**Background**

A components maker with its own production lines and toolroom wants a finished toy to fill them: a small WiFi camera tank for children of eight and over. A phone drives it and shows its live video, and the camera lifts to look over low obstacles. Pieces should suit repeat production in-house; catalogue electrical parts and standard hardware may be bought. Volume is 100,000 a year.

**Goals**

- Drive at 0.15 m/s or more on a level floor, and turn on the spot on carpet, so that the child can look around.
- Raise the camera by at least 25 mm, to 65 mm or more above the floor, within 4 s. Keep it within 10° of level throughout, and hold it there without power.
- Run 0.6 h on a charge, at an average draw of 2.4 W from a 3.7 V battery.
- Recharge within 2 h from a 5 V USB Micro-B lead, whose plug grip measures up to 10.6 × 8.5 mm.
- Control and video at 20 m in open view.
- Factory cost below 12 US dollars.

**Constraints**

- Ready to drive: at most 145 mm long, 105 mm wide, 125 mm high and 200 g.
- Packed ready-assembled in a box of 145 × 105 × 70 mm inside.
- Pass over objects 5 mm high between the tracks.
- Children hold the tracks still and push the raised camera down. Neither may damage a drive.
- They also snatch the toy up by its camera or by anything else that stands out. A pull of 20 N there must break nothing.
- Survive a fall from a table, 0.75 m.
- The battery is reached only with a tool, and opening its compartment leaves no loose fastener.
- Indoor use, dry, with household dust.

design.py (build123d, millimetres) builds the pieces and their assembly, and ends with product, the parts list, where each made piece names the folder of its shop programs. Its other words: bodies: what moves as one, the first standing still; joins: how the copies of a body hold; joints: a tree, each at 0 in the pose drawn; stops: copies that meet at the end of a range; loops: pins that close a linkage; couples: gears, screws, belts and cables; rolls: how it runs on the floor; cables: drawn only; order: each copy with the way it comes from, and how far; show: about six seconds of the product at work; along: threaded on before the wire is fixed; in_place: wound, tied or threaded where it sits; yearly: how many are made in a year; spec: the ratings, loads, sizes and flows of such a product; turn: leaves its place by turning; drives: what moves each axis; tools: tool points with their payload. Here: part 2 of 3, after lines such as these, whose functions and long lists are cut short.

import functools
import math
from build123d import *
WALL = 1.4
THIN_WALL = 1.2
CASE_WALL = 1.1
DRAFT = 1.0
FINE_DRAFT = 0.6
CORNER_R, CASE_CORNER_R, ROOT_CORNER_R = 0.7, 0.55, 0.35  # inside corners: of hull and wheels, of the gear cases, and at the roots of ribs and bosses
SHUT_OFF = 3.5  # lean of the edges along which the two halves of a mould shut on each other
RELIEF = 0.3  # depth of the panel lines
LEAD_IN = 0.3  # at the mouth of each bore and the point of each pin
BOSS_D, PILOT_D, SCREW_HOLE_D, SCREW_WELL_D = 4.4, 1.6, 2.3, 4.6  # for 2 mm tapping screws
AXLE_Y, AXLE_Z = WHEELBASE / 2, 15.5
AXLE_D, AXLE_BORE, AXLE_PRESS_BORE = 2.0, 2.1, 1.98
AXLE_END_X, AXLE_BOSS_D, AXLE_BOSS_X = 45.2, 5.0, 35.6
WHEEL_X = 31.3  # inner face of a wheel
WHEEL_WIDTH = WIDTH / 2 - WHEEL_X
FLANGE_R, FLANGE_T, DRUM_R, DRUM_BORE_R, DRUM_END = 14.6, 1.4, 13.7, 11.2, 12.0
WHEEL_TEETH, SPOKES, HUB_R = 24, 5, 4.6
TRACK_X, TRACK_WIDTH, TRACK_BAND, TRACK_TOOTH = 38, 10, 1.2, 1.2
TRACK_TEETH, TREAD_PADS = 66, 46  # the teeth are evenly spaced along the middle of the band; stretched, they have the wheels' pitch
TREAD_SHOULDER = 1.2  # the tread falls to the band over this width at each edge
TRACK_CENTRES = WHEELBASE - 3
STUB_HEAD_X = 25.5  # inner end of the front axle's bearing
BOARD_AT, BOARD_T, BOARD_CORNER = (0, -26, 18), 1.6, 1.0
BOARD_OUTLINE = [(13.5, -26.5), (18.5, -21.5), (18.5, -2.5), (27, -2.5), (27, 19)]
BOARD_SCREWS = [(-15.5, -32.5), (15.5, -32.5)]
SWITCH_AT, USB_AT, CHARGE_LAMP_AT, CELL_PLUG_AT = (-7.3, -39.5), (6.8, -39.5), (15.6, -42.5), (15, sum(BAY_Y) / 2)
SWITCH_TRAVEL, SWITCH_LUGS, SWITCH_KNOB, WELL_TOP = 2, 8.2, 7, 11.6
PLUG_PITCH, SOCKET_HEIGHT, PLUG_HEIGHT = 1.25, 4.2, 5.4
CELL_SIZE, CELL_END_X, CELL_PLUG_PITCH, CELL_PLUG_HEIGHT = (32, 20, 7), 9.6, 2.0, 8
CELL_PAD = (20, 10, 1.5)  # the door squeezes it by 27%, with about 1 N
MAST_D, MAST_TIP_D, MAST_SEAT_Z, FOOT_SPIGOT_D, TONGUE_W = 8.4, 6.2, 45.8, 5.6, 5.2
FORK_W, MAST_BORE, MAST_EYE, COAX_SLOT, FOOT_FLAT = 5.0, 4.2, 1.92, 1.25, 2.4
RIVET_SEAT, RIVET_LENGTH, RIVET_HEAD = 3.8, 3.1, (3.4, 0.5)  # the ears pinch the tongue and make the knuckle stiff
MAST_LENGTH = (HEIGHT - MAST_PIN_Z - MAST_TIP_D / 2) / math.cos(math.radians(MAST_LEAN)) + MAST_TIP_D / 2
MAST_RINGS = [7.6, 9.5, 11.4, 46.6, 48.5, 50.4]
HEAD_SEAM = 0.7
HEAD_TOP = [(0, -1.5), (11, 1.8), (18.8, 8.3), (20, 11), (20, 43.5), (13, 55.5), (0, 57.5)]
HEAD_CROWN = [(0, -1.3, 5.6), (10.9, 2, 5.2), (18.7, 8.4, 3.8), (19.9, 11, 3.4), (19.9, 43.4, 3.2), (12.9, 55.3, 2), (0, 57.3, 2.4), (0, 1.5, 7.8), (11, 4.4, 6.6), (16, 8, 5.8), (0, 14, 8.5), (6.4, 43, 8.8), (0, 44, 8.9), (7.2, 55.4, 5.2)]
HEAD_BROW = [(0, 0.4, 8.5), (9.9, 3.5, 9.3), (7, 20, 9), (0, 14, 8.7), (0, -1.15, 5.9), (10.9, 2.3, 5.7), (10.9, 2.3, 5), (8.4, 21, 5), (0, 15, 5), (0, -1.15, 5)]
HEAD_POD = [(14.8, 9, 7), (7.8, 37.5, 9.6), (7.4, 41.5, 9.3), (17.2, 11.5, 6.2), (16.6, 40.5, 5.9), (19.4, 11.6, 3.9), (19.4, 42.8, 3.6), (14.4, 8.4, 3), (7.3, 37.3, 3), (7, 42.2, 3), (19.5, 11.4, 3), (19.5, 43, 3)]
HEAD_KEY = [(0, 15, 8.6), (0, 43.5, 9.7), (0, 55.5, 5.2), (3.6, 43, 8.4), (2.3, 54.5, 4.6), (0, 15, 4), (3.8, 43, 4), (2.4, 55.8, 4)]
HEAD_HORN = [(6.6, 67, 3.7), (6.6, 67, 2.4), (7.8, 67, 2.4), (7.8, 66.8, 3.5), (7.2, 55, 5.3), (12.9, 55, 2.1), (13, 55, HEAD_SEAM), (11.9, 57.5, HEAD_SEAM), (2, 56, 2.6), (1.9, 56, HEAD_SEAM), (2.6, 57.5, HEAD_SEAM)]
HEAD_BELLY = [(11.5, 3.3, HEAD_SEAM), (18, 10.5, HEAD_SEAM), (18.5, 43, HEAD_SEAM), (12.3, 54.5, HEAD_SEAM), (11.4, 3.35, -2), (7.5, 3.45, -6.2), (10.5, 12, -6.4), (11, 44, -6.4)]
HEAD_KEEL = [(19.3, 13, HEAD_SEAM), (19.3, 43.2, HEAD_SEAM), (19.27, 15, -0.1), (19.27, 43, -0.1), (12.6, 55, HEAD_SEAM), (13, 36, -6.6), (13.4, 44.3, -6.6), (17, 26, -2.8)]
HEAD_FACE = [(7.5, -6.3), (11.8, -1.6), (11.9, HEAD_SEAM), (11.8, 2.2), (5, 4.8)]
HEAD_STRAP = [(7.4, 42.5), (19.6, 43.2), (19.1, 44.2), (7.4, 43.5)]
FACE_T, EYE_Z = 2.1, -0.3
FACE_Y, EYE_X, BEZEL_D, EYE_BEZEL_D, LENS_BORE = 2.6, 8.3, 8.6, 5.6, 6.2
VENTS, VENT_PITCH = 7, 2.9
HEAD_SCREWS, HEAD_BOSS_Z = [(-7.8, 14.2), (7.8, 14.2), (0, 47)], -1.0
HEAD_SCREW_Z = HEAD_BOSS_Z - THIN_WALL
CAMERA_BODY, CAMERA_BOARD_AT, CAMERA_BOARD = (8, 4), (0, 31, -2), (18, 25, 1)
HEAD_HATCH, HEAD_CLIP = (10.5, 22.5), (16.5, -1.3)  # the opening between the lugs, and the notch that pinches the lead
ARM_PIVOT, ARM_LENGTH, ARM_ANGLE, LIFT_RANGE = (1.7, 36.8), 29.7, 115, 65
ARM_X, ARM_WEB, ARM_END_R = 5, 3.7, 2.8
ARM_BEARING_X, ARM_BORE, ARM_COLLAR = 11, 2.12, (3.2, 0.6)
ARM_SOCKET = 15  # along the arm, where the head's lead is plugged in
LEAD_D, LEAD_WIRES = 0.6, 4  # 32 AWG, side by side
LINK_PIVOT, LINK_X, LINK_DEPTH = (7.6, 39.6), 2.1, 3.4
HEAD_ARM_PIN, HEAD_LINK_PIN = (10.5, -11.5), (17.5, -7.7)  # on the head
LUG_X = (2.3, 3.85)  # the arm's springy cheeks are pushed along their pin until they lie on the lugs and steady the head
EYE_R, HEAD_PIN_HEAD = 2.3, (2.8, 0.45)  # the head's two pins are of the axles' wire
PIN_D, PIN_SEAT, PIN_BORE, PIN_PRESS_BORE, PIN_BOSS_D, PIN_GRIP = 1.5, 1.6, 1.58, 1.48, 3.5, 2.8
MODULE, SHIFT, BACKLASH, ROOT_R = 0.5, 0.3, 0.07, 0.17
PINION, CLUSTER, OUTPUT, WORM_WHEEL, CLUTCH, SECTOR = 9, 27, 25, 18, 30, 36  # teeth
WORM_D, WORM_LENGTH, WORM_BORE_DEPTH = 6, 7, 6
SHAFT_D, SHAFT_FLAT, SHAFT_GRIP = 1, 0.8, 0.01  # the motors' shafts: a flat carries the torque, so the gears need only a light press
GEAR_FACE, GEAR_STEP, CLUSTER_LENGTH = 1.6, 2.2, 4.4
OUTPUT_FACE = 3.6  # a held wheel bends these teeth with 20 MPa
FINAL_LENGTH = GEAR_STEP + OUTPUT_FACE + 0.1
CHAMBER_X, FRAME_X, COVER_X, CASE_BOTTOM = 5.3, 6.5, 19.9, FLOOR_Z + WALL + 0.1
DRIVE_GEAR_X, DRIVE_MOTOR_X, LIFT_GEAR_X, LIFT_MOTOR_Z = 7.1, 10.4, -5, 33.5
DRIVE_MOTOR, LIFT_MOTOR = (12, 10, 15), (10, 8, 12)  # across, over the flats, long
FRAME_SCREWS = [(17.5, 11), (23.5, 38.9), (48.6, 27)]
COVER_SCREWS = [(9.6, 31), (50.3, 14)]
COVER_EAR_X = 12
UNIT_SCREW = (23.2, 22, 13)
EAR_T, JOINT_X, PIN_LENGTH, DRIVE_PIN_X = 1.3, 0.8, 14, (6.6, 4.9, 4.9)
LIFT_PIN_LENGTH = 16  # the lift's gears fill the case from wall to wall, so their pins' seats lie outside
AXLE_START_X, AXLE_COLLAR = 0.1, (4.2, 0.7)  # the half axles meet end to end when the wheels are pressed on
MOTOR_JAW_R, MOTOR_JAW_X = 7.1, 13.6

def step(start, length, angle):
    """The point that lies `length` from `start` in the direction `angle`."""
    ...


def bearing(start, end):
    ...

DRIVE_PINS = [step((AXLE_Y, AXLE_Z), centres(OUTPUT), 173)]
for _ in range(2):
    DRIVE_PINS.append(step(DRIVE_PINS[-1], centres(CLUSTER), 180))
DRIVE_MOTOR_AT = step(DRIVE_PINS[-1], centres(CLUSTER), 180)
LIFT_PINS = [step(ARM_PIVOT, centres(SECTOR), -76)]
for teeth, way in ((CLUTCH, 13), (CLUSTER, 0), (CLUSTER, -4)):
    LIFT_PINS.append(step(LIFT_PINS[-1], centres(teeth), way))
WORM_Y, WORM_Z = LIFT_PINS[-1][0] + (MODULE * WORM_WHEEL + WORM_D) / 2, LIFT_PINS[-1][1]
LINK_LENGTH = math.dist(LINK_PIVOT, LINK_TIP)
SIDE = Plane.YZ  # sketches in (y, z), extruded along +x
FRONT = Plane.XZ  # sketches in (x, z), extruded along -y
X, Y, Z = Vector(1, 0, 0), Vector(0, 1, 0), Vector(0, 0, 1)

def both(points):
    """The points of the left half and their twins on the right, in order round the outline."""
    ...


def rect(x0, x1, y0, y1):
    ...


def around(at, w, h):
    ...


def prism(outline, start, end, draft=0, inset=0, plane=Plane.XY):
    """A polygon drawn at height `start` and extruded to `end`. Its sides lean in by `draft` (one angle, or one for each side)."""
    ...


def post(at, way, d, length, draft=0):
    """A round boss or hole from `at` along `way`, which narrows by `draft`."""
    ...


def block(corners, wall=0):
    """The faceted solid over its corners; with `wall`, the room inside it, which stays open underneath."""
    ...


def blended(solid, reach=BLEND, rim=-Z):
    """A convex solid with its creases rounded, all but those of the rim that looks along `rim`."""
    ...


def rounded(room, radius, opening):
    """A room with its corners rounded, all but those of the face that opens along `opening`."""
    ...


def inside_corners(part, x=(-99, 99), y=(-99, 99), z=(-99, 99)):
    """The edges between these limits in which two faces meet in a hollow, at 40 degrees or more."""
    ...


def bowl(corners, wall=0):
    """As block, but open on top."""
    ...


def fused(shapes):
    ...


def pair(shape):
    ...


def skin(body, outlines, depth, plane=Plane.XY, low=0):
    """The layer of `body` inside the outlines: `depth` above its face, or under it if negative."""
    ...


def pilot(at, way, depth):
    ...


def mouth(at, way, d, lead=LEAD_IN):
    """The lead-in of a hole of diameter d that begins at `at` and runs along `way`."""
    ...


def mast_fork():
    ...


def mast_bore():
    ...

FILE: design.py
def make_mast():
    """A tough sleeve of Shore 55 D and 40 MPa: a push along the tank folds it, one across bends it aside.
    Its origin is the middle of the knuckle."""
    r, tip = MAST_D / 2, MAST_TIP_D / 2
    radius = lambda z: r + (tip - r) * max(z - 5, 0) / (MAST_LENGTH - tip - 5)
    with BuildPart() as mast:
        with BuildSketch(FRONT):
            with BuildLine():
                Polyline((0, MAST_LENGTH), (0, -r), (r, -r), (r, 5), (tip, MAST_LENGTH - tip))
                RadiusArc((tip, MAST_LENGTH - tip), (0, MAST_LENGTH), -tip)
            make_face()
            with Locations([(radius(z) + 0.15, z) for z in MAST_RINGS]):
                Circle(0.5, mode=Mode.SUBTRACT)
        revolve(axis=Axis.Z)
        # Two round ears that take the foot's tongue between them
        with BuildSketch(SIDE):
            Rectangle(12, 6, align=(Align.CENTER, Align.MAX))
            Circle(r - 0.1, mode=Mode.SUBTRACT)
        extrude(amount=6, both=True, mode=Mode.SUBTRACT)
        add(mast_fork(), mode=Mode.SUBTRACT)
        add([post((-r - 1, 0, 0), X, MAST_EYE, 2 * r + 2), *pair(post((RIVET_SEAT, 0, 0), X, RIVET_HEAD[0] + 0.3, 1))], mode=Mode.SUBTRACT)
        add(mast_bore(), mode=Mode.SUBTRACT)
    return mast.part


# ---------------------------------------------------------------- head

@functools.cache
def head_top_body(wall=0):
    return block(both([(x, y, HEAD_SEAM) for x, y in HEAD_TOP] + HEAD_CROWN), wall)


def make_head_top():
    with BuildPart() as top:
        add(blended(head_top_body()))
        # A ridge in a sunk arrow along the middle; brow, pod and horn on each side
        add(skin(head_top_body(), [both([(0, 14.6), (4.6, 43), (3, 55)])], -RELIEF, low=3), mode=Mode.SUBTRACT)
        add([block(both(HEAD_KEY)), *pair(block(HEAD_BROW)), *pair(blended(block(HEAD_POD), 0.3)), *pair(block(HEAD_HORN))])
        # A notch at the end of each brow, and a strap behind each pod
        add(pair(skin(block(HEAD_BROW), [[(6.2, 16.3), (9.5, 16.3), (9.5, 22), (7, 22)]], -2 * RELIEF, low=6) - head_top_body()), mode=Mode.SUBTRACT)
        add(pair(skin(head_top_body(), [HEAD_STRAP], 0.6, low=1)))
        add(head_top_body(THIN_WALL), mode=Mode.SUBTRACT)
        # On each pod a groove along its rim, and a sunk panel with a row of vents and a dimple
        add(pair(skin(block(HEAD_POD), [[(14.9, 11), (9, 38), (16, 39), (16.7, 12.8)], [(17.9, 12.4), (18.4, 12.4), (18, 41), (17.5, 41)]], -RELIEF, low=4)), mode=Mode.SUBTRACT)
        add(pair(skin(block(HEAD_POD), [[(15, 12.2), (14.6, 14.2), (16.2, 15), (16.3, 13.2)]], -2 * RELIEF, low=4)), mode=Mode.SUBTRACT)
        for k in range(VENTS):
            x, y, end = 14.1 - 0.55 * k, 16.6 + VENT_PITCH * k, 16.2 - 0.15 * k
            add(pair(prism([(x, y), (end, y + 0.7 + 0.2 * k), (end, y + 1.9 + 0.2 * k), (x, y + 1.2)], 1, 10)), mode=Mode.SUBTRACT)
        # Arch over the lens and the lamps
        add(prism(both([(12.1, 0), (12, 2.3), (5.1, 4.9)]), -6, 5, plane=FRONT), mode=Mode.SUBTRACT)
        add(fused([post((*at, HEAD_BOSS_Z), Z, BOSS_D - 0.4, 11, -FINE_DRAFT) for at in HEAD_SCREWS]) & (head_top_body(0.5) + prism(around((0, 30), 34, 44), -2, HEAD_SEAM)))
        add([pilot((*at, HEAD_BOSS_Z), Z, 5.4) for at in HEAD_SCREWS], mode=Mode.SUBTRACT)
    return top.part


@functools.cache
def head_bottom_body(wall=0):
    return fused([bowl(both(corners), wall) for corners in (HEAD_BELLY, HEAD_KEEL)])


def lug_outline():
    """A lobe under the link's pin takes the link's pull when the head is lifted by its tail."""
    (ay, _), lobe = HEAD_ARM_PIN, step(HEAD_LINK_PIN, 1.8, -60)
    under = bearing(HEAD_ARM_PIN, lobe) - 90
    with BuildSketch() as lug:
        with BuildLine():
            a, b, c, d = step(HEAD_ARM_PIN, EYE_R, 184), step(HEAD_ARM_PIN, EYE_R, under), step(lobe, EYE_R, under), step(lobe, EYE_R, -4)
            Polyline(d, (lobe[0] + EYE_R + 0.3, -4.5), (ay - EYE_R - 0.5, -4.5), a)
            RadiusArc(a, b, -EYE_R)
            Line(b, c)
            RadiusArc(c, d, -EYE_R)
        make_face()
    return lug.sketch


def head_lug():
    """Its edges lead it into the arm's fork, and the link between it and its twin."""
    with BuildPart() as lug:
        extrude(SIDE.offset(LUG_X[0]) * lug_outline(), amount=LUG_X[1] - LUG_X[0], dir=X)
        chamfer([edge for face in lug.faces().filter_by(Axis.X) for edge in face.edges()], LEAD_IN)
    return lug.part & prism(rect(*LUG_X, 0, 30), -5.5, -15, FINE_DRAFT)


def head_pin_holes(end):
    """The holes in the lugs and their lead-ins; the head of the link's pin has a groove in the belly up to x = `end`."""
    return [across(HEAD_ARM_PIN, -LUG_X[1], end, ARM_BORE), across(HEAD_LINK_PIN, -LUG_X[1], end, AXLE_PRESS_BORE), across(HEAD_LINK_PIN, LUG_X[1] - 0.02, end, HEAD_PIN_HEAD[0] + 0.3, -FINE_DRAFT),
            mouth((LUG_X[1], *HEAD_ARM_PIN), -X, ARM_BORE), mouth((LUG_X[1], *HEAD_LINK_PIN), -X, AXLE_PRESS_BORE)]


def make_head_bottom():
    with BuildPart() as bottom:
        add(head_bottom_body())
        # The lid's strap goes on down each flank
        add(pair(skin(head_bottom_body().mirror(Plane.XY), [rect(13.6, 18.4, HEAD_STRAP[1][1], HEAD_STRAP[2][1])], 0.6, low=-HEAD_SEAM).mirror(Plane.XY)))
        add(head_bottom_body(THIN_WALL), mode=Mode.SUBTRACT)
        # Face plate with the bezels of the lens and the two lamps
        add(prism(both(HEAD_FACE), -FACE_Y - FACE_T, -FACE_Y, plane=FRONT) & prism(rect(-13, 13, 0, FACE_Y + FACE_T), -6.5, 6, FINE_DRAFT))
        add([post((0, FACE_Y, 0), -Y, BEZEL_D, FACE_Y, 5), *pair(post((EYE_X, FACE_Y, EYE_Z), -Y, EYE_BEZEL_D, 1.5, 3))])
        add([post((0, 0, 0), Y, LENS_BORE, FACE_Y + FACE_T), *pair(post((EYE_X, 0, EYE_Z), Y, 3.1, FACE_Y + FACE_T)), *pair(post((EYE_X, 0, EYE_Z), Y, 3.7, 2))], mode=Mode.SUBTRACT)
        # Screw wells, rests for the camera board, ribs that keep the camera level, and lugs for the arm and the link
        inside = [post((*at, HEAD_BOSS_Z), -Z, SCREW_WELL_D + 2, 6, -DRAFT) for at in HEAD_SCREWS]
        inside += [prism(around((0, CAMERA_BOARD_AT[1] + y), 14, 1), CAMERA_BOARD_AT[2], -7, -DRAFT) for y in (-7, 9)]
        side, back, (clip_y, clip_z) = CAMERA_BODY[0] / 2, FACE_Y + FACE_T, HEAD_CLIP
        inside += pair(prism(rect(side + 0.08, side + 1.1, back - 0.5, back + 3), HEAD_SEAM, -7, -FINE_DRAFT))
        inside += [prism(rect(-side - 0.5, side + 0.5, back + 2, back + 2.9), -side - 0.02, -7, -FINE_DRAFT), prism(around((0, clip_y), 7.4, 1.1), HEAD_SEAM, -7, -FINE_DRAFT)]
        add(fused(inside) & head_bottom_body(0.4))
        for y in ((back - 0.2, back + 3.2), (clip_y - 1, 42)):
            fillet(inside_corners(bottom.part, x=(-7.3, 7.3), y=y, z=(-5.6, -4.5)), ROOT_CORNER_R)
        add([post((*at, HEAD_SCREW_Z), -Z, SCREW_WELL_D - 0.4, 6, -DRAFT) for at in HEAD_SCREWS] + [post((*at, 0), -Z, SCREW_HOLE_D, 4) for at in HEAD_SCREWS], mode=Mode.SUBTRACT)
        add(pair(head_lug()))
        fillet([edge for edge in inside_corners(bottom.part, x=(-LUG_X[1], LUG_X[1]), z=(-6.5, -6.2)) if edge.length > 2], ROOT_CORNER_R)
        add([prism(rect(-LUG_X[0], LUG_X[0], *HEAD_HATCH), -7, -4), prism(around((0, clip_y), LEAD_WIRES * LEAD_D - 0.1, 3), clip_z, 2, -3)], mode=Mode.SUBTRACT)
        add(head_pin_holes(14), mode=Mode.SUBTRACT)
    return bottom.part


# ---------------------------------------------------------------- wheels and tracks

WHEEL_ROOM = [(0, 0), (DRUM_BORE_R + 0.15, 0), (DRUM_BORE_R, 12.4), (HUB_R - 1, 14.2), (HUB_R - 1, WHEEL_WIDTH - WALL), (0, WHEEL_WIDTH - WALL)]
WHEEL_HUB = 4.7  # where the hub begins


def sector(r0, r1, angle, middle):
    with BuildSketch() as ring:
        Circle(r1)
        Circle(r0, mode=Mode.SUBTRACT)
        Polygon((0, 0), step((0, 0), 2 * r1, middle - angle / 2), step((0, 0), 2 * r1, middle + angle / 2), align=None, mode=Mode.INTERSECT)
    return ring.sketch


def make_wheel():
    """Toothed drum, outer flange and spoked face; z = 0 is the wheel's inner face."""
    rim, pitch = 13.8, 360 / SPOKES
    with BuildPart() as wheel:
        with BuildSketch(FRONT) as section:
            Polygon((0, FLANGE_T), (DRUM_R - 0.11, FLANGE_T), (DRUM_R, DRUM_END), (FLANGE_R, DRUM_END), (FLANGE_R, rim), (DRUM_BORE_R - 0.2, rim), (HUB_R, 15.2), (HUB_R - 0.1, WHEEL_WIDTH),
                    (3.3, WHEEL_WIDTH), (3.2, WHEEL_WIDTH - 0.3), (0, WHEEL_WIDTH - 0.3), align=None)
            fillet(section.vertices().filter_by(lambda v: v.X > FLANGE_R - 0.01 and v.Y > DRUM_END + 1), 0.8)
        revolve(axis=Axis.Z)
        face = wheel.part
        with BuildSketch(FRONT) as room:
            Polygon(*WHEEL_ROOM, align=None)
            fillet(room.vertices().sort_by(Axis.X)[-2], CORNER_R)
        revolve(axis=Axis.Z, mode=Mode.SUBTRACT)
        add(post((0, 0, WHEEL_HUB), Z, 4.4, WHEEL_WIDTH - WHEEL_HUB - 1, -FINE_DRAFT))
        fillet(inside_corners(wheel.part, z=(WHEEL_WIDTH - WALL, WHEEL_WIDTH - WALL)), ROOT_CORNER_R)
        add([post((0, 0, 0), Z, AXLE_PRESS_BORE, AXLE_END_X - WHEEL_X), post((0, 0, WHEEL_HUB), Z, 2.6, 0.5, 45)], mode=Mode.SUBTRACT)
        # Grooves for the track's teeth
        groove = prism([(DRUM_R - 1.35, -0.65), (DRUM_R + 0.3, -1.15), (DRUM_R + 0.3, 1.15), (DRUM_R - 1.35, 0.65)], DRUM_END, FLANGE_T, -FINE_DRAFT)
        groove = groove.fillet(ROOT_CORNER_R, groove.edges().filter_by(lambda edge: edge.center().X < DRUM_R - 1 and edge.length > 5))
        with PolarLocations(0, WHEEL_TEETH):
            add(groove, mode=Mode.SUBTRACT)
        # On each spoke a raised frame and three short bars, and a raised arc on the rim; a window between the spokes
        outlines = [sector(7.6, 10.6, 30, 0) - sector(7, 9.8, 20, 0), *[sector(r, r + 0.7, 12, 0) for r in (6, 7.1, 8.2)]]
        marks = Compound([extrude(Plane.XY.offset(rim) * o, amount=3, dir=Z, mode=Mode.PRIVATE) for o in outlines]) & face.translate((0, 0, 0.35))
        arc = extrude(Plane.XY.offset(rim) * sector(12, 13.4, pitch / 2, 0), amount=0.4, dir=Z, mode=Mode.PRIVATE)
        window = extrude(Plane.XY.offset(DRUM_END) * sector(HUB_R + 0.5, DRUM_BORE_R - 0.3, 32, pitch / 2), amount=5, dir=Z, mode=Mode.PRIVATE)
        with PolarLocations(0, SPOKES):
            add([marks, arc])
            add(window, mode=Mode.SUBTRACT)
    return wheel.part


def make_wheel_flange():
    bore = DRUM_BORE_R - 1
    with BuildPart() as flange:
        with BuildSketch(FRONT) as section:
            Polygon((bore, 0), (FLANGE_R, 0), (FLANGE_R, FLANGE_T), (DRUM_BORE_R + 0.1, FLANGE_T), (DRUM_BORE_R + 0.08, 3.4), (DRUM_BORE_R - 0.2, 3.8), (bore + 0.1, 3.8), align=None)
            fillet(section.vertices().filter_by(lambda v: v.X > FLANGE_R - 0.01 and v.Y < 0.1), 0.6)
        revolve(axis=Axis.Z)
    return flange.part


def round_the_track(radius, distance):
    """The place at `distance` along the track, from the top of the front wheel rearward; local x points outward."""
    half = TRACK_CENTRES + math.pi * radius
    lap, s = divmod(distance, half)
    angle = 90 - math.degrees(max(s - TRACK_CENTRES, 0) / radius)
    return Rot(0, 0, 180 * lap) * Pos(*step((min(s, TRACK_CENTRES) - TRACK_CENTRES / 2, 0), radius, angle)) * Rot(0, 0, angle)


def make_track():
    """Drawn at its moulded length, so that its ends lie a little inside the wheels that stretch it."""
    middle, back = DRUM_R + TRACK_BAND / 2, DRUM_R + TRACK_BAND
    loop = lambda r: SlotCenterToCenter(TRACK_CENTRES, 2 * r, mode=Mode.PRIVATE)
    teeth = [round_the_track(middle, k * 2 * (TRACK_CENTRES + math.pi * middle) / TRACK_TEETH) * Pos(DRUM_R - middle, 0) for k in range(TRACK_TEETH)]
    pads = [round_the_track(back, k * 2 * (TRACK_CENTRES + math.pi * back) / TREAD_PADS) for k in range(TREAD_PADS)]
    with BuildPart() as track:
        with BuildSketch():
            add(loop(AXLE_Z))
            add(loop(DRUM_R), mode=Mode.SUBTRACT)
            with Locations(teeth):
                Polygon((0.3, -0.95), (0.3, 0.95), (-TRACK_TOOTH, 0.5), (-TRACK_TOOTH, -0.5), align=None)
        extrude(amount=TRACK_WIDTH / 2, both=True)
        # Tread: links with a sunk middle, joined by a narrow bar
        depth, half = AXLE_Z - back, TRACK_WIDTH / 2
        chamfer([edge for face in track.faces().filter_by(Axis.Z) for edge in face.outer_wire().edges()], TREAD_SHOULDER, depth - 0.05)
        gaps = [prism(rect(0, depth + 0.3, -0.8, 0.8), way * 0.9, way * half) for way in (-1, 1)]
        add([place * gap for place in pads for gap in gaps], mode=Mode.SUBTRACT)
        links = [round_the_track(back, (k + 0.5) * 2 * (TRACK_CENTRES + math.pi * back) / TREAD_PADS) for k in range(TREAD_PADS)]
        add([place * prism(rect(depth - RELIEF, depth + 0.3, -1, 1), -3.4, 3.4) for place in links], mode=Mode.SUBTRACT)
    return track.part


# ---------------------------------------------------------------- gears

@functools.cache
def gear(teeth):
    """Involute outline with rounded roots and a tooth on +x. Pinions are shifted out and their wheels in; the worm wheel is neither."""
    shift = {PINION: SHIFT, WORM_WHEEL: 0}.get(teeth, -SHIFT)
    pressure, pitch_r = math.radians(20), MODULE * teeth / 2
    base, root, tip = pitch_r * math.cos(pressure), pitch_r + MODULE * (shift - 1.25), pitch_r + MODULE * (shift + 1)
    involute = lambda a: math.tan(a) - a
    thick = MODULE * (math.pi / 2 + 2 * shift * math.tan(pressure)) - BACKLASH / 2
    half = lambda r: math.degrees(thick / 2 / pitch_r + involute(pressure) - involute(math.acos(min(base / r, 1))))
    low, run = root + ROOT_R, math.degrees(ROOT_R / root)
    foot, edges = max(base, low), []
    for k in range(teeth):
        flank = lambda r, side, out=0, n=k: step((0, 0), r, 360 * n / teeth + side * (half(r) + out))
        for side in (-1, 1):
            edges.append(Edge.make_three_point_arc(*[flank(r, side) for r in (foot, (foot + tip) / 2, tip)]))
            edges.append(Edge.make_three_point_arc(flank(low, side), flank(root + 0.3 * ROOT_R, side, 0.3 * run), flank(root, side, run)))
            if low < foot:
                edges.append(Edge.make_line(flank(low, side), flank(foot, side)))
        edges += [Edge.make_line(flank(tip, -1), flank(tip, 1)), Edge.make_line(flank(root, 1, run), flank(root, -1, run, k + 1))]
    face = Face(Wire.combine(edges)[0])
    return face if face.normal_at().Z > 0 else -face


def bore(d, z0, z1):
    """A hole along z with a lead-in at each end."""
    return [post((0, 0, z0), Z, d, z1 - z0), mouth((0, 0, z0), Z, d), mouth((0, 0, z1), -Z, d)]


def cluster(teeth, length):
    with BuildPart() as wheel:
        extrude(gear(teeth), amount=GEAR_FACE)
        extrude(gear(PINION), amount=length)
        add(bore(PIN_BORE, 0, length), mode=Mode.SUBTRACT)
    return wheel.part


def make_cluster_gear():
    return cluster(CLUSTER, CLUSTER_LENGTH)


def make_final_cluster():
    return cluster(CLUSTER, FINAL_LENGTH)


WORM_CLUSTER_LENGTH = GEAR_FACE / 2 - LIFT_GEAR_X + 0.1


def make_worm_wheel():
    return cluster(WORM_WHEEL, WORM_CLUSTER_LENGTH)


def flatted(d, z0, z1):
    """The end of a motor's shaft, or the hole that takes it; its flat faces +x."""
    return post((0, 0, z0), Z, d, z1 - z0) & prism(rect(-d, d / 2 - SHAFT_D + SHAFT_FLAT, -d, d), z0, z1)


def make_motor_pinion():
    with BuildPart() as pinion:
        extrude(gear(PINION), amount=2.6)
        add([flatted(SHAFT_D - SHAFT_GRIP, 0, 2.6), post((0, 0, 2.6), -Z, 1.5, 0.3, 45)], mode=Mode.SUBTRACT)
    return pinion.part


OUTPUT_X = DRIVE_GEAR_X + 3 * GEAR_STEP
COLLAR_X = COVER_X - CASE_WALL - 0.15 - AXLE_COLLAR[1]  # the output gear is pressed home against it


def make_output_gear():
    length = COLLAR_X - OUTPUT_X
    with BuildPart() as wheel:
        extrude(gear(OUTPUT), amount=OUTPUT_FACE)
        add(post((0, 0, OUTPUT_FACE), -Z, 8.6, OUTPUT_FACE - GEAR_FACE, DRAFT) - post((0, 0, OUTPUT_FACE), -Z, 4.6, OUTPUT_FACE, -DRAFT), mode=Mode.SUBTRACT)
        add(post((0, 0, OUTPUT_FACE), Z, 4.6, length - OUTPUT_FACE, DRAFT))
        add(bore(AXLE_PRESS_BORE, 0, length), mode=Mode.SUBTRACT)
    return wheel.part


def make_worm():
    """One start, right-handed; its lead angle of 4.8 degrees holds the head with the power off."""
    lead, r = math.pi * MODULE, WORM_D / 2
    width = lambda at: lead / 4 + 0.05 + (at - r) * math.tan(math.radians(20))
    root, rim = r - 1.25 * MODULE, r + MODULE + 0.05
    with BuildPart() as worm:
        Cylinder(r + MODULE, WORM_LENGTH)
        with BuildSketch(FRONT) as groove:
            Polygon((root, -width(root)), (rim, -width(rim)), (rim, width(rim)), (root, width(root)), align=None)
        turn = Solid.sweep(groove.sketch.face(), Edge.make_helix(lead, lead, r), is_frenet=True)
        for k in range(-3, 3):
            add(turn.translate((0, 0, k * lead)), mode=Mode.SUBTRACT)
        # The shaft is pressed down to the floor of the bore
        add([flatted(SHAFT_D - SHAFT_GRIP, WORM_LENGTH / 2 - WORM_BORE_DEPTH, WORM_LENGTH), mouth((0, 0, WORM_LENGTH / 2), -Z, SHAFT_FLAT, 0.5)], mode=Mode.SUBTRACT)
    return worm.part


# Slip clutch: a steel spring presses the wheel's notches on the pinion's ramps with 2.3 N. Taken at the lift arm it slips at 36 mN m
# either way when greased (29 at a friction of 0.1, and 48 dry at 0.35); the head's weight asks 5
CLUTCH_X, CLUTCH_WIDTH, CLUTCH_WEB, CLUTCH_HUB_D = LIFT_GEAR_X + 2 * GEAR_STEP, 2.8, 1.5, 3.2
DETENTS, DETENT_R, DETENT_RISE, DETENT_CREST, DETENT_RAMP = 10, (3.6, 5.2), 0.3, 0.3, 30
SPRING_WIRE, SPRING_D, SPRING_COILS, SPRING_FREE, SPRING_FITTED, SPRING_SEAT = 0.35, 4.2, 3.5, 6.0, 3.0, 0.5
CAP_D, CAP_FLOOR, CAP_END = 4.8, 0.8, 0.2 - CHAMBER_X - CLUTCH_X


def detent(deeper, longer):
    """A ridge along x under the pinion's flange, or the notch that takes it."""
    half = lambda z: DETENT_CREST / 2 + (z - CLUTCH_WEB + DETENT_RISE) / math.tan(math.radians(DETENT_RAMP))
    low, high = CLUTCH_WEB - DETENT_RISE - deeper, CLUTCH_WEB + 0.05
    return prism([(-half(low), low), (half(low), low), (half(high), high), (-half(high), high)], DETENT_R[0] - longer, DETENT_R[1] + longer, plane=SIDE)


def make_clutch_wheel():
    """It slides along the pinion's hub, against the spring, to let the ridges pass."""
    with BuildPart() as wheel:
        extrude(gear(CLUTCH), amount=CLUTCH_WIDTH)
        add(post((0, 0, CLUTCH_WEB), Z, 2 * DETENT_R[1] + 0.5, CLUTCH_WIDTH, -DRAFT), mode=Mode.SUBTRACT)
        with PolarLocations(0, DETENTS):
            add(detent(0.05, 0.1), mode=Mode.SUBTRACT)
        add([post((0, 0, 0), Z, SPRING_D + 0.3, SPRING_SEAT), post((0, 0, 0), Z, CLUTCH_HUB_D + 0.1, CLUTCH_WEB), mouth((0, 0, CLUTCH_WEB), -Z, CLUTCH_HUB_D + 0.1)], mode=Mode.SUBTRACT)
    return wheel.part


def make_clutch_pinion():
    start, end, flange = CAP_END + CAP_FLOOR, CHAMBER_X - 0.2 - CLUTCH_X, CLUTCH_WEB + 0.05
    with BuildPart() as pinion:
        add([post((0, 0, start), Z, CLUTCH_HUB_D, flange - start), post((0, 0, flange), Z, 2 * DETENT_R[1] + 0.3, CLUTCH_WIDTH - flange)])
        with PolarLocations(0, DETENTS):
            add(detent(0, 0))
        extrude(Plane.XY.offset(CLUTCH_WIDTH) * gear(PINION), amount=end - CLUTCH_WIDTH)
        add(bore(PIN_BORE, start, end), mode=Mode.SUBTRACT)
    return pinion.part


def make_clutch_cap():
    """Pressed home on the pinion's hub, it seats the spring; the frame stands close behind it."""
    height, seat = SPRING_SEAT - SPRING_FITTED - CAP_END, CLUTCH_HUB_D - 0.06
    with BuildPart() as cap:
        Cylinder(CAP_D / 2, height, align=UP)
        add([post((0, 0, CAP_FLOOR), Z, seat, height), mouth((0, 0, height), -Z, seat, 0.2), post((0, 0, 0), Z, PIN_BORE + 2 * LEAD_IN, CAP_FLOOR)], mode=Mode.SUBTRACT)
    return cap.part


def make_clutch_spring():
    with BuildPart() as spring:
        Cylinder(SPRING_D / 2, SPRING_FITTED, align=UP)
        Hole(SPRING_D / 2 - SPRING_WIRE)
    return spring.part


# ---------------------------------------------------------------- gear unit

FRAME_TOP = 42.2
FRAME_OUTLINE = [(-2.4, CASE_BOTTOM), (53, CASE_BOTTOM), (53, 30), (WORM_Y + 6.3, 35), (WORM_Y + 6.3, FRAME_TOP), (20.5, FRAME_TOP), (19, 40.3), (11, 40.3), (9, 42.2),
                 (6.3, 42.2), (0.3, 39.6), (-1.2, 38), (-1.2, 34), (-5.2, 29), (-5.2, 21), (-2.4, 17)]
ARM_WINDOW, MOTOR_WINDOW = rect(-8, 12, 27, 46), around((WORM_Y, FRAME_TOP + 3), LIFT_MOTOR[0] + 0.2, 9)
GUARD = [(-5.05, 27.1), (-3.85, 27.1), (-3.85, 28.6), (-1.75, 31.3), (-3.2, 31.3), (-5.05, 28.95)]  # keeps the head's lead off the clutch
MOTOR_POCKET = around(DRIVE_MOTOR_AT, DRIVE_MOTOR[1] + 0.9, 2 * MOTOR_JAW_R + 0.4)
POCKET_END_X = DRIVE_MOTOR_X + DRIVE_MOTOR[2] + 0.1
DRIVE_STACK = [(OUTPUT_X - k * GEAR_STEP, OUTPUT_X - k * GEAR_STEP + length) for k, length in enumerate((FINAL_LENGTH, CLUSTER_LENGTH, CLUSTER_LENGTH), 1)]  # each cluster's two faces
LINK_PIN_X, LINK_BOSS_D = 6, 3.8


def tray_outline():
    (y0, z0), _, (_, z1), _ = [(y + dy * CASE_WALL, z + dz * CASE_WALL) for (y, z), (dy, dz) in zip(MOTOR_POCKET, rect(-1, 1, -1, 1))]
    return [(y0, z0), (6.5, z0), (9, CASE_BOTTOM), (43.5, CASE_BOTTOM), (47.8, 11.5), (47.8, 19.5), (42, 25.3), (9, 25.3), (7.2, z1), (y0, z1)]


def across(at, x0, x1, d, draft=0):
    """A boss or hole along x through the point (y, z), which narrows from x0 to x1."""
    return post((x0, *at), X * math.copysign(1, x1 - x0), d, abs(x1 - x0), draft)


def pin_seat(at, face, floor, d):
    """A blind hole along x that holds a pin over its last PIN_GRIP, at the end of a funnel."""
    way, funnel = math.copysign(1, floor - face), max(abs(floor - face) - PIN_GRIP, 0)
    wide = d + 2 * funnel * math.tan(math.radians(FINE_DRAFT))
    return [across(at, face, floor, d), mouth((face, *at), X * way, wide), *([across(at, face, face + way * funnel, wide, FINE_DRAFT)] if funnel else [])]

def motor_jaws():
    """Two jaws on the frame, with a ledge each, centre the drive motor and lead the cover's pocket over it."""
    r, ledge = DRIVE_MOTOR[0] / 2, DRIVE_MOTOR_X - 0.05
    with BuildPart() as ring:
        with BuildSketch(FRONT):
            Polygon((r - 1.2, FRAME_X), (MOTOR_JAW_R + 0.08, FRAME_X), (MOTOR_JAW_R, MOTOR_JAW_X - 0.6), (MOTOR_JAW_R - 0.25, MOTOR_JAW_X), (r + 0.4, MOTOR_JAW_X),
                    (r + 0.05, MOTOR_JAW_X - 0.5), (r + 0.02, ledge), (r - 1.1, ledge), align=None)
        revolve(axis=Axis.Z)
    wedges = [prism([(0, 0), step((0, 0), 12, way * 56), step((0, 0), 12, way * 132)], FRAME_X, MOTOR_JAW_X, FINE_DRAFT) for way in (-1, 1)]
    return [SIDE * Pos(*DRIVE_MOTOR_AT) * (ring.part & wedge) for wedge in wedges]


def frame_windows():
    """The gaps in the frame's rim, for the arm and the lift motor."""
    return [prism(window, CHAMBER_X, 0, -SHUT_OFF, plane=SIDE) for window in (ARM_WINDOW, MOTOR_WINDOW)]


def gear_frame(side):
    """One half of the lift's case, drawn as the left one; its outer face carries that side's drive gears.
    The lift's pins are pressed down to the floors of their seats in the right half, and the left half slips over them."""
    motor_top, (seat, spare) = LIFT_MOTOR_Z + LIFT_MOTOR[2], (PIN_SEAT, 0.15) if side > 0 else (PIN_PRESS_BORE, 0)
    rib = lambda outline, x=0: prism(outline, x, CHAMBER_X + 0.5, -FINE_DRAFT, 0.06, SIDE)
    # The faces that the lift's gears run against: clutch, two clusters, worm wheel
    stack = [(CLUTCH_X + CAP_END, CHAMBER_X - 0.2), (LIFT_GEAR_X + GEAR_STEP, LIFT_GEAR_X + GEAR_STEP + CLUSTER_LENGTH), (LIFT_GEAR_X, LIFT_GEAR_X + CLUSTER_LENGTH), (GEAR_FACE / 2 - WORM_CLUSTER_LENGTH, GEAR_FACE / 2)]
    with BuildPart() as frame:
        add(prism(FRAME_OUTLINE, 0, FRAME_X, FINE_DRAFT, plane=SIDE))
        add([rounded(prism(FRAME_OUTLINE, 0, CHAMBER_X, FINE_DRAFT, CASE_WALL, SIDE), CASE_CORNER_R, -X), *frame_windows()], mode=Mode.SUBTRACT)
        # Cradle of the lift motor: seat, front wall, a rib on its flat and a hook over its end
        add([rib(rect(WORM_Y - 3.3, WORM_Y + 7.8, LIFT_MOTOR_Z - 1.2, LIFT_MOTOR_Z)), rib(rect(WORM_Y - 6.3, WORM_Y - 5.1, LIFT_MOTOR_Z, FRAME_TOP - 0.3)),
             rib(rect(WORM_Y + 5.1, WORM_Y + 8, LIFT_MOTOR_Z - 0.5, 35.5)) & prism(FRAME_OUTLINE, 0, FRAME_X, 0, 0.4, SIDE),
             rib(rect(WORM_Y - 0.6, WORM_Y + 0.6, LIFT_MOTOR_Z - 0.5, FRAME_TOP), LIFT_MOTOR[1] / 2 + 0.05)])
        add(prism(rect(WORM_Y - 1.5, WORM_Y + 1.5, FRAME_TOP - 1, motor_top + 1.3), CHAMBER_X, FRAME_X, plane=SIDE))
        add(prism(rect(WORM_Y - 1.5, WORM_Y + 1.5, motor_top + 0.1, motor_top + 1.3), 2.6, CHAMBER_X, plane=SIDE))
        add(post((0, WORM_Y, LIFT_MOTOR_Z - 1.3), Z, 4.2, 1.4), mode=Mode.SUBTRACT)
        # A rib under the worm keeps it on its shaft
        add(rib(around((WORM_Y, WORM_Z - WORM_LENGTH / 2 - 0.9), 5, THIN_WALL)))
        for at, (low, high) in zip(LIFT_PINS, stack):
            face = (high if side > 0 else -low) + 0.15
            if face < CHAMBER_X - 0.3:
                add(across(at, CHAMBER_X, face, PIN_BOSS_D, FINE_DRAFT))
            else:
                face = CHAMBER_X
            add(across(at, FRAME_X, LIFT_PIN_LENGTH / 2 + 1.1, PIN_BOSS_D))
            add(pin_seat(at, face, LIFT_PIN_LENGTH / 2 + spare, seat), mode=Mode.SUBTRACT)
        if side < 0:
            add(prism(GUARD, CHAMBER_X, -2.2, FINE_DRAFT, plane=SIDE))
        # Pivots of the arm and the link
        add([across(ARM_PIVOT, FRAME_X, ARM_BEARING_X, 4.4, FINE_DRAFT), across(LINK_PIVOT, LINK_PIN_X + 1.1, LINK_X + 0.2, LINK_BOSS_D, FINE_DRAFT)])
        add([across(ARM_PIVOT, 0, ARM_BEARING_X, ARM_BORE), across(ARM_PIVOT, CHAMBER_X + LEAD_IN + PIN_GRIP, ARM_BEARING_X, ARM_BORE, -FINE_DRAFT), mouth((CHAMBER_X, *ARM_PIVOT), X, ARM_BORE),
             *pin_seat(LINK_PIVOT, LINK_X + 0.2, LINK_PIN_X + spare, seat)], mode=Mode.SUBTRACT)
        # Outer face: pins of the three clusters, inner bearing of the half axle, jaws for the motor, bosses for the cover
        for at, floor, (low, _) in zip(DRIVE_PINS, DRIVE_PIN_X, DRIVE_STACK):
            add(across(at, FRAME_X, low - 0.15, PIN_BOSS_D, FINE_DRAFT))
            if floor < FRAME_X:
                add(across(at, CHAMBER_X, floor - 1.1, PIN_BOSS_D))
            add(pin_seat(at, low - 0.15, floor, PIN_PRESS_BORE), mode=Mode.SUBTRACT)
        axle, end = (AXLE_Y, AXLE_Z), DRIVE_STACK[0][0] - 0.3
        add([across(axle, FRAME_X, end, BOSS_D, DRAFT), across(axle, CHAMBER_X, 0, BOSS_D, FINE_DRAFT), *motor_jaws()])
        add([across(axle, 0, end, AXLE_BORE), across(axle, end - PIN_GRIP, 0, AXLE_BORE, -FINE_DRAFT), mouth((end, *axle), -X, AXLE_BORE)], mode=Mode.SUBTRACT)
        add([across(at, FRAME_X, COVER_EAR_X, BOSS_D, DRAFT) for at in COVER_SCREWS])
        add([pilot((COVER_EAR_X, *at), -X, 5.6) for at in COVER_SCREWS], mode=Mode.SUBTRACT)
        # Three screws join the halves; the right one's bosses enter the left one's
        for at in FRAME_SCREWS:
            if side > 0:
                add(across(at, 0, CHAMBER_X, SCREW_WELL_D + 1.9, -FINE_DRAFT) & prism(FRAME_OUTLINE, 0, FRAME_X, 0, 0.4, SIDE))
                add([across(at, 0, JOINT_X, BOSS_D + 0.1), across(at, 0, 3, SCREW_HOLE_D), across(at, JOINT_X + THIN_WALL, FRAME_X + 0.1, SCREW_WELL_D - 0.4, -FINE_DRAFT)], mode=Mode.SUBTRACT)
            else:
                add(across(at, -JOINT_X, CHAMBER_X, BOSS_D - 0.1, -DRAFT))
                add(pilot((-JOINT_X, *at), X, 5.8), mode=Mode.SUBTRACT)
    return frame.part


def make_gear_frame_left():
    return gear_frame(1)


def make_gear_frame_right():
    with BuildPart() as frame:
        add(gear_frame(-1).mirror(Plane.YZ))
    return frame.part


def cover_ears(x0, x1, taper=0):
    with BuildPart() as ears:
        with BuildSketch(SIDE.offset(x0)):
            for at, root in zip(COVER_SCREWS, ((COVER_SCREWS[0][0] + 2, 24), (46, COVER_SCREWS[1][1]))):
                with Locations(Pos((at[0] + root[0]) / 2, (at[1] + root[1]) / 2) * Rot(0, 0, bearing(root, at))):
                    SlotCenterToCenter(math.dist(at, root), BOSS_D + 0.2)
        extrude(amount=x1 - x0, dir=X, taper=taper)
    return ears.solids()


def clutch_boss_notch():
    """The frame's boss for the clutch's pin enters this notch in the cover's rim."""
    return prism(around(LIFT_PINS[0], PIN_BOSS_D + 0.3, 5), FRAME_X, LIFT_PIN_LENGTH / 2 + 1.3, FINE_DRAFT, plane=SIDE)


def make_gear_cover_left():
    inner, (motor_y, motor_z), first = COVER_X - CASE_WALL, DRIVE_MOTOR_AT, DRIVE_PINS[-1]
    wall_y, wall_x = MOTOR_POCKET[1][0], DRIVE_GEAR_X + CLUSTER_LENGTH + 0.15
    with BuildPart() as cover:
        add([prism(tray_outline(), FRAME_X, COVER_X, FINE_DRAFT, plane=SIDE), prism(MOTOR_POCKET, FRAME_X, POCKET_END_X + CASE_WALL, FINE_DRAFT, -CASE_WALL, SIDE)])
        # Ears for its two screws, and the foot that is screwed to the tub
        add(cover_ears(COVER_EAR_X, COVER_EAR_X + EAR_T))
        x, y, z = UNIT_SCREW
        add(prism(around((y, z + EAR_T / 2), 7, EAR_T + 0.06), inner, x + 2.6, FINE_DRAFT, plane=SIDE))
        add(prism(rect(x - SCREW_HOLE_D / 2, x + 3, y - SCREW_HOLE_D / 2, y + SCREW_HOLE_D / 2), z - 1, z + 2, plane=Plane.XY), mode=Mode.SUBTRACT)
        add(across((AXLE_Y, AXLE_Z), inner, AXLE_BOSS_X, AXLE_BOSS_D + 0.2, FINE_DRAFT))
        fillet(inside_corners(cover.part, x=(COVER_X, COVER_X), y=(wall_y + 2, 99)), CASE_CORNER_R)
        add(rounded(prism(tray_outline(), FRAME_X, inner, FINE_DRAFT, CASE_WALL, SIDE), CASE_CORNER_R, -X), mode=Mode.SUBTRACT)
        # Rear wall of the motor's pocket, and the bosses that take the pins
        add(prism(rect(wall_y - 0.4, wall_y + CASE_WALL, 8, 24.6), wall_x, inner + 0.5, -FINE_DRAFT, plane=SIDE))
        add(prism(rect(wall_y, first[0], motor_z - 0.6, motor_z + 0.6), wall_x, inner + 0.5, -FINE_DRAFT, plane=SIDE))
        add([across(at, inner, high + 0.15, PIN_BOSS_D, FINE_DRAFT) for at, (_, high) in zip(DRIVE_PINS, DRIVE_STACK)])
        add(across(DRIVE_PINS[0], COVER_X, DRIVE_PIN_X[0] + PIN_LENGTH + 0.1 + CASE_WALL, PIN_BOSS_D + 0.3, DRAFT))
        add([rounded(prism(MOTOR_POCKET, FRAME_X, POCKET_END_X, FINE_DRAFT, plane=SIDE), CASE_CORNER_R, -X), prism(around(DRIVE_MOTOR_AT, 4.4, 10), POCKET_END_X, 28, plane=SIDE)], mode=Mode.SUBTRACT)
        fillet(inside_corners(cover.part, x=(inner, inner)), ROOT_CORNER_R)
        fillet(inside_corners(cover.part, x=(COVER_X, COVER_X)), ROOT_CORNER_R)
        add(clutch_boss_notch(), mode=Mode.SUBTRACT)
        # Two low ribs on each flat and one on each round side steady the motor
        for way in (-1, 1):
            face, root = motor_y + way * DRIVE_MOTOR[1] / 2, motor_y + way * (DRIVE_MOTOR[1] / 2 + 0.7)
            ramp = prism([(wall_x, root), (wall_x + 1.5, face), (POCKET_END_X + 0.5, face), (POCKET_END_X + 0.5, root)], motor_z - 3, motor_z + 3)
            add([ramp & prism(around((root, motor_z + dz), 1.48, 1.2), POCKET_END_X + 0.5, wall_x, FINE_DRAFT, plane=SIDE) for dz in (-2, 2)])
            face, root = motor_z + way * (DRIVE_MOTOR[0] / 2 + 0.02), motor_z + way * (MOTOR_JAW_R + 0.5)
            add(prism([(inner, root), (inner + 3.7, face), (POCKET_END_X + 0.5, face), (POCKET_END_X + 0.5, root)], -motor_y - 0.5, -motor_y + 0.5, plane=FRONT))
        for at, floor, (_, high) in zip(DRIVE_PINS, DRIVE_PIN_X, DRIVE_STACK):
            add(pin_seat(at, high + 0.15, floor + PIN_LENGTH + 0.1, PIN_SEAT), mode=Mode.SUBTRACT)
        add([across((AXLE_Y, AXLE_Z), inner, AXLE_BOSS_X - 4, 2.7, FINE_DRAFT), across((AXLE_Y, AXLE_Z), inner, AXLE_BOSS_X, AXLE_BORE),
             mouth((inner, AXLE_Y, AXLE_Z), X, 2.7), mouth((AXLE_BOSS_X - 4, AXLE_Y, AXLE_Z), X, AXLE_BORE, 0.16)], mode=Mode.SUBTRACT)
        add([across(at, COVER_EAR_X, COVER_EAR_X + EAR_T, SCREW_HOLE_D) for at in COVER_SCREWS], mode=Mode.SUBTRACT)
    return cover.part


def make_gear_cover_right():
    with BuildPart() as cover:
        add(make_gear_cover_left().mirror(Plane.YZ))
    return cover.part


# ---------------------------------------------------------------- lift arm and link

SECTOR_X = CLUTCH_X + CLUTCH_WIDTH + 0.4
ARM_ROOT, ARM_ARCH, ARM_ARCH_X = ARM_END_R + 0.2, 11.5, 2.35
SOCKET_SIZE = (PLUG_PITCH * (LEAD_WIRES - 1) + 3, 3.2)


def arm_channel():
    """The room in the arm, between a hub on each side of its root; the arch for the head's lead opens down to the pivot."""
    inside, floor = ARM_X - THIN_WALL, ARM_WEB - THIN_WALL
    with BuildPart() as channel:
        add(prism(rect(-4, ARM_LENGTH + 5, -inside, inside), -floor, 25, -FINE_DRAFT, plane=FRONT))
        add(prism(rect(-5, ARM_ROOT, -6, 6), -floor - 1, ARM_END_R - 0.4, FINE_DRAFT, plane=FRONT), mode=Mode.SUBTRACT)
        # The seat that grips the socket
        start, end, half = ARM_SOCKET + 0.02, ARM_SOCKET + SOCKET_HEIGHT - 0.02, SOCKET_SIZE[0] / 2 - 0.03
        add(prism(rect(start - 1, end + 1, -6, 6), -floor - 1, 1, FINE_DRAFT, plane=FRONT), mode=Mode.SUBTRACT)
        add([prism(rect(start, end, -half, half), -floor, 0.7, plane=FRONT), prism(rect(start, end, -half, half), 0.7, 1.1, -40, plane=FRONT),
             prism(rect(start - 2, end + 2, 0.35 - half, half - 0.35), -floor, 2, -FINE_DRAFT, plane=FRONT)])
        with BuildSketch(FRONT.offset(-ARM_WEB - 0.2)) as arch:
            Polygon(*rect(-4, ARM_ARCH, -ARM_ARCH_X, ARM_ARCH_X), align=None)
            fillet(arch.vertices().group_by(Axis.X)[-1], 1.8)
        extrude(amount=ARM_WEB + ARM_END_R + 0.2, taper=-FINE_DRAFT)
    return channel.part


def make_lift_arm():
    """A channel along x from its pivot, with the web toward +y and a toothed sector at its root."""
    horn = math.dist(ARM_PIVOT, LINK_PIVOT)
    with BuildPart() as arm:
        with BuildSketch(Plane.XY.offset(SECTOR_X)) as side:
            with BuildLine():
                a, b = step((0, 0), ARM_END_R, 105), step((ARM_LENGTH, 0), ARM_END_R, 45)
                Polyline(a, (3.7, ARM_WEB), (ARM_LENGTH + 0.25, ARM_WEB), b)
                RadiusArc(b, (ARM_LENGTH, -ARM_END_R), ARM_END_R)
                # The horn meets the link's boss at the top of the stroke
                Polyline((ARM_LENGTH, -ARM_END_R), (11, -ARM_END_R), (3.6, -horn - 0.6), (LINK_BOSS_D / 2 + 0.05, -horn - 0.6), (LINK_BOSS_D / 2 + 0.05, -ARM_END_R), (0, -ARM_END_R))
                RadiusArc((0, -ARM_END_R), a, ARM_END_R)
            make_face()
        extrude(amount=ARM_X + SECTOR_X, dir=-Z, taper=FINE_DRAFT)
        extrude(side.sketch, amount=ARM_X - SECTOR_X, dir=Z)
        with BuildSketch(Plane.XY.offset(SECTOR_X)):
            add(gear(SECTOR))
            Polygon((0, 0), step((0, 0), 20, 85), step((0, 0), 20, 135), step((0, 0), 20, 185), align=None, mode=Mode.INTERSECT)
        extrude(amount=ARM_X - SECTOR_X, dir=Z)
        add(arm_channel(), mode=Mode.SUBTRACT)
        # A sunk panel in each cheek
        add([prism([(8, -1.6), (ARM_LENGTH - 4, -1.6), (ARM_LENGTH - 4, 2.3), (8, 2.3)], side * (ARM_X - RELIEF), side * 6) for side in (-1, 1)], mode=Mode.SUBTRACT)
        # Both pins are pressed in from the left: the pivot up to its sunk collar, the head's pin up to its head
        seat = ARM_X - ARM_COLLAR[1]
        add([post((x, 0, -6), Z, AXLE_PRESS_BORE, 12) for x in (0, ARM_LENGTH)], mode=Mode.SUBTRACT)
        add([post((0, 0, seat), Z, ARM_COLLAR[0] + 0.2, 1), mouth((0, 0, seat), -Z, AXLE_PRESS_BORE), mouth((ARM_LENGTH, 0, ARM_X), -Z, AXLE_PRESS_BORE)], mode=Mode.SUBTRACT)
    return arm.part


def make_levelling_link():
    """It passes between the arm's hubs."""
    with BuildPart() as link:
        with BuildSketch():
            Circle(2)
            with Locations((LINK_LENGTH, 0)):
                Circle(EYE_R)
            Rectangle(LINK_LENGTH, LINK_DEPTH, align=(Align.MIN, Align.CENTER))
        extrude(amount=LINK_X, both=True)
        chamfer([edge for face in link.faces().filter_by(Axis.Z) for edge in face.edges()], LEAD_IN)
        add(bore(PIN_BORE, -LINK_X, LINK_X), mode=Mode.SUBTRACT)
        with Locations((LINK_LENGTH, 0)):
            add(bore(ARM_BORE, -LINK_X, LINK_X), mode=Mode.SUBTRACT)
    return link.part


# ---------------------------------------------------------------- axles, pins and board

HALF_AXLE_LENGTH, STUB_LENGTH, STUB_HEAD = AXLE_END_X - AXLE_START_X, AXLE_END_X - STUB_HEAD_X + 0.2, (3.6, 0.9)
WHEEL_GRIP, PIN_EDGE = 8, 0.15
HALF_AXLE_COLLAR_AT, PIVOT_COLLAR_AT = COLLAR_X - AXLE_START_X, ARM_BEARING_X + ARM_X - ARM_COLLAR[1]


def collared_pin(length, collar, at):
    """A pin of the axles' wire, with a collar (across, thick) that begins at z = `at`."""
    with BuildPart() as pin:
        add(make_pin(AXLE_D, length))
        with Locations((0, 0, at)):
            Cylinder(collar[0] / 2, collar[1], align=UP)
    return pin.part


def nail(length, head):
    """A pin of the axles' wire, with its head (across, high) under z = 0."""
    with BuildPart() as pin:
        Cylinder(AXLE_D / 2, length, align=UP)
        chamfer(pin.edges().sort_by(Axis.Z)[-1], LEAD_IN)
        Cylinder(head[0] / 2, head[1], align=DOWN)
        chamfer(pin.edges().sort_by(Axis.Z)[0], PIN_EDGE)
    return pin.part


def make_half_axle():
    """Knurled where the output gear and the wheel are pressed on; its collar stops the gear and runs against the cover."""
    return collared_pin(HALF_AXLE_LENGTH, AXLE_COLLAR, HALF_AXLE_COLLAR_AT)


def make_stub_axle():
    """Knurled where the wheel is pressed on; its head keeps it in the tub."""
    return nail(STUB_LENGTH, STUB_HEAD)


def make_arm_head_pin():
    """Knurled where it sits in the arm's left cheek."""
    return nail(2 * ARM_X, HEAD_PIN_HEAD)


def make_link_head_pin():
    """Knurled where it sits in the head's left lug."""
    return nail(2 * LUG_X[1], HEAD_PIN_HEAD)


def make_arm_pivot():
    """Knurled where it sits in the arm's left hub."""
    return collared_pin(2 * ARM_BEARING_X, ARM_COLLAR, PIVOT_COLLAR_AT)


def make_mast_pin():
    """A drive rivet, knurled, which goes right through its side of the foot's tongue."""
    return nail(RIVET_LENGTH, RIVET_HEAD)


def make_main_board():
    with BuildPart() as board:
        with BuildSketch() as outline:
            Polygon(*both(BOARD_OUTLINE), align=None)
            fillet(outline.vertices(), BOARD_CORNER)
            with Locations([(x - BOARD_AT[0], y - BOARD_AT[1]) for x, y in BOARD_SCREWS]):
                Circle(1.1, mode=Mode.SUBTRACT)
            with Locations((SWITCH_AT[0] - BOARD_AT[0], SWITCH_AT[1] - BOARD_AT[1])), GridLocations(SWITCH_LUGS, 1, 2, 1):
                Circle(0.75, mode=Mode.SUBTRACT)
        extrude(amount=BOARD_T)
    return board.part


# ---------------------------------------------------------------- bought parts

UP = (Align.CENTER, Align.CENTER, Align.MIN)
DOWN = (Align.CENTER, Align.CENTER, Align.MAX)


def motor_can(size):
    """The shaft leaves its front face at z = 0; the flats face x, and two tags stand on its back."""
    d, flats, length = size
    with BuildPart() as can:
        with BuildSketch():
            Circle(d / 2)
            Rectangle(flats, d, mode=Mode.INTERSECT)
        extrude(amount=-length)
        Cylinder(2, 0.6, align=UP)
        with Locations((0, 0, -length)):
            Cylinder(1.9, 0.7, align=DOWN)
            with GridLocations(1, d - 3.6, 1, 2):
                Box(1.4, 0.3, 1.5, align=DOWN)
        add(post((0, 0, 1), -Z, SHAFT_D + 0.04, length), mode=Mode.SUBTRACT)
    return can.part


def motor_shaft(size, reach):
    with BuildPart() as shaft:
        add([post((0, 0, 0.7), -Z, SHAFT_D, size[2] - 0.35), flatted(SHAFT_D, 0.7, reach)])
        chamfer(shaft.faces().sort_by(Axis.Z)[-1].edges(), 0.15)
    return shaft.part


def make_screw(length, neck=None):
    """`neck` is (across, long), on a captive screw."""
    shank = [(1, -neck[1]), (neck[0] / 2, -neck[1]), (neck[0] / 2, 0)] if neck else [(1, 0)]
    with BuildPart() as screw:
        with BuildSketch(FRONT):
            Polygon((0, -length), (0.2, -length), (1, 1.6 - length), *shank, (1.9, 0), (1.9, 0.95), (1.3, 1.65), (0, 1.65), align=None)
        revolve(axis=Axis.Z)
        with Locations((0, 0, 1.65)):
            Box(2, 0.5, 0.9, align=DOWN, mode=Mode.SUBTRACT)
            Box(0.5, 2, 0.9, align=DOWN, mode=Mode.SUBTRACT)
    return screw.part


def make_pin(d, length):
    with BuildPart() as pin:
        Cylinder(d / 2, length, align=UP)
        chamfer(pin.edges().filter_by(GeomType.CIRCLE), LEAD_IN)
    return pin.part


def make_lamp(legs=True):
    with BuildPart() as lamp:
        Cylinder(1.9, 1, align=UP)
        Cylinder(1.5, 3.66, align=UP)
        with Locations((0, 0, 3.66)):
            Sphere(1.5, arc_size1=0, align=UP)
        if legs:
            with GridLocations(2.5, 1, 2, 1):
                Box(0.5, 0.5, 4, align=DOWN)
    return lamp.part


def make_cell():
    with BuildPart() as cell:
        Box(*CELL_SIZE, align=UP)
        fillet(cell.edges().filter_by(Axis.X), 2)
    return cell.part


def make_cell_pad():
    with BuildPart() as pad:
        Box(*CELL_PAD, align=UP)
    return pad.part


def make_switch():
    with BuildPart() as switch:
        Box(8.6, 4.3, 4.7, align=UP)
        with Locations((0, 0, 3)):
            Box(2 + SWITCH_TRAVEL, 2.1, 2, align=UP, mode=Mode.SUBTRACT)
        with Locations((0, 0, 2)):
            Box(4 + SWITCH_TRAVEL + 0.1, 3.1, 1.6, align=UP, mode=Mode.SUBTRACT)
    return switch.part


def make_switch_slider():
    with BuildPart() as slider:
        Box(4, 3, 1.5, align=UP)
        Box(2, 2, 2.65 + SWITCH_KNOB, align=UP)
    return slider.part


def make_charge_socket():
    """USB Micro-B, with a mouth of 6.9 x 1.85."""
    mouth = both([(3.45, 0.925), (3.45, -0.2), (2.7, -0.925)])
    with BuildPart() as socket:
        add(prism(mouth, 0, 5.8, inset=-0.3))
        add(prism(mouth, 2.3, 6), mode=Mode.SUBTRACT)
        add(prism(rect(-2.5, 2.5, 0, 0.6), 2, 5))
    return socket.part


def make_socket(ways):
    with BuildPart() as socket:
        Box(PLUG_PITCH * (ways - 1) + 3, 3.2, SOCKET_HEIGHT, align=UP)
        add([prism(around((0, 0), PLUG_PITCH * (ways - 1) + 2.1, 2.3), 1.2, 5), prism(rect(-0.55, 0.55, 1, 2), 2, 5)], mode=Mode.SUBTRACT)
    return socket.part


def make_plug(ways):
    """Keyed by the rib on one side."""
    with BuildPart() as plug:
        add([prism(around((0, 0), PLUG_PITCH * (ways - 1) + 2.1, 2.34), 1.2, PLUG_HEIGHT), prism(rect(-0.5, 0.5, 1, 1.6), 2.2, PLUG_HEIGHT)])
    return plug.part


def make_cell_socket():
    """JST PH, three ways."""
    with BuildPart() as socket:
        Box(7.9, 4.5, 6, align=UP)
        add([prism(around((0, 0), 6.8, 3.4), 1.5, 7), prism(rect(-0.55, 0.55, 1, 3), 2.5, 7)], mode=Mode.SUBTRACT)
    return socket.part


def make_cell_plug():
    with BuildPart() as plug:
        add([prism(around((0, 0), 6.8, 3.44), 1.5, CELL_PLUG_HEIGHT), prism(rect(-0.5, 0.5, 1, 2.2), 3, CELL_PLUG_HEIGHT), prism(around((0, 0), 7.8, 4.4), 7, CELL_PLUG_HEIGHT)])
    return plug.part


def make_camera():
    with BuildPart() as camera:
        add([prism(around((0, 0), CAMERA_BODY[0], CAMERA_BODY[0]), -FACE_Y - FACE_T, -FACE_Y - FACE_T - CAMERA_BODY[1], plane=FRONT), post((0, 0.9, 0), Y, LENS_BORE - 0.1, FACE_Y + FACE_T - 0.9)])
        add(post((0, 0.9, 0), Y, 4.2, 0.8, 55), mode=Mode.SUBTRACT)
    return camera.part


def module_board(size, chips):
    with BuildPart() as module:
        Box(*size, align=UP)
        for at, chip in chips:
            with Locations((*at, size[2])):
                Box(*chip, align=UP)
    return module.part


def make_camera_board():
    """With its video chip, memory, crystal and the socket for the sensor's flex."""
    return module_board(CAMERA_BOARD, (((0, 2), (5, 5, 0.9)), ((-5, 8.5), (5, 4, 1.4)), ((5.5, 8), (3.2, 2.5, 0.8)), ((0, -6), (12, 3.5, 1.5))))
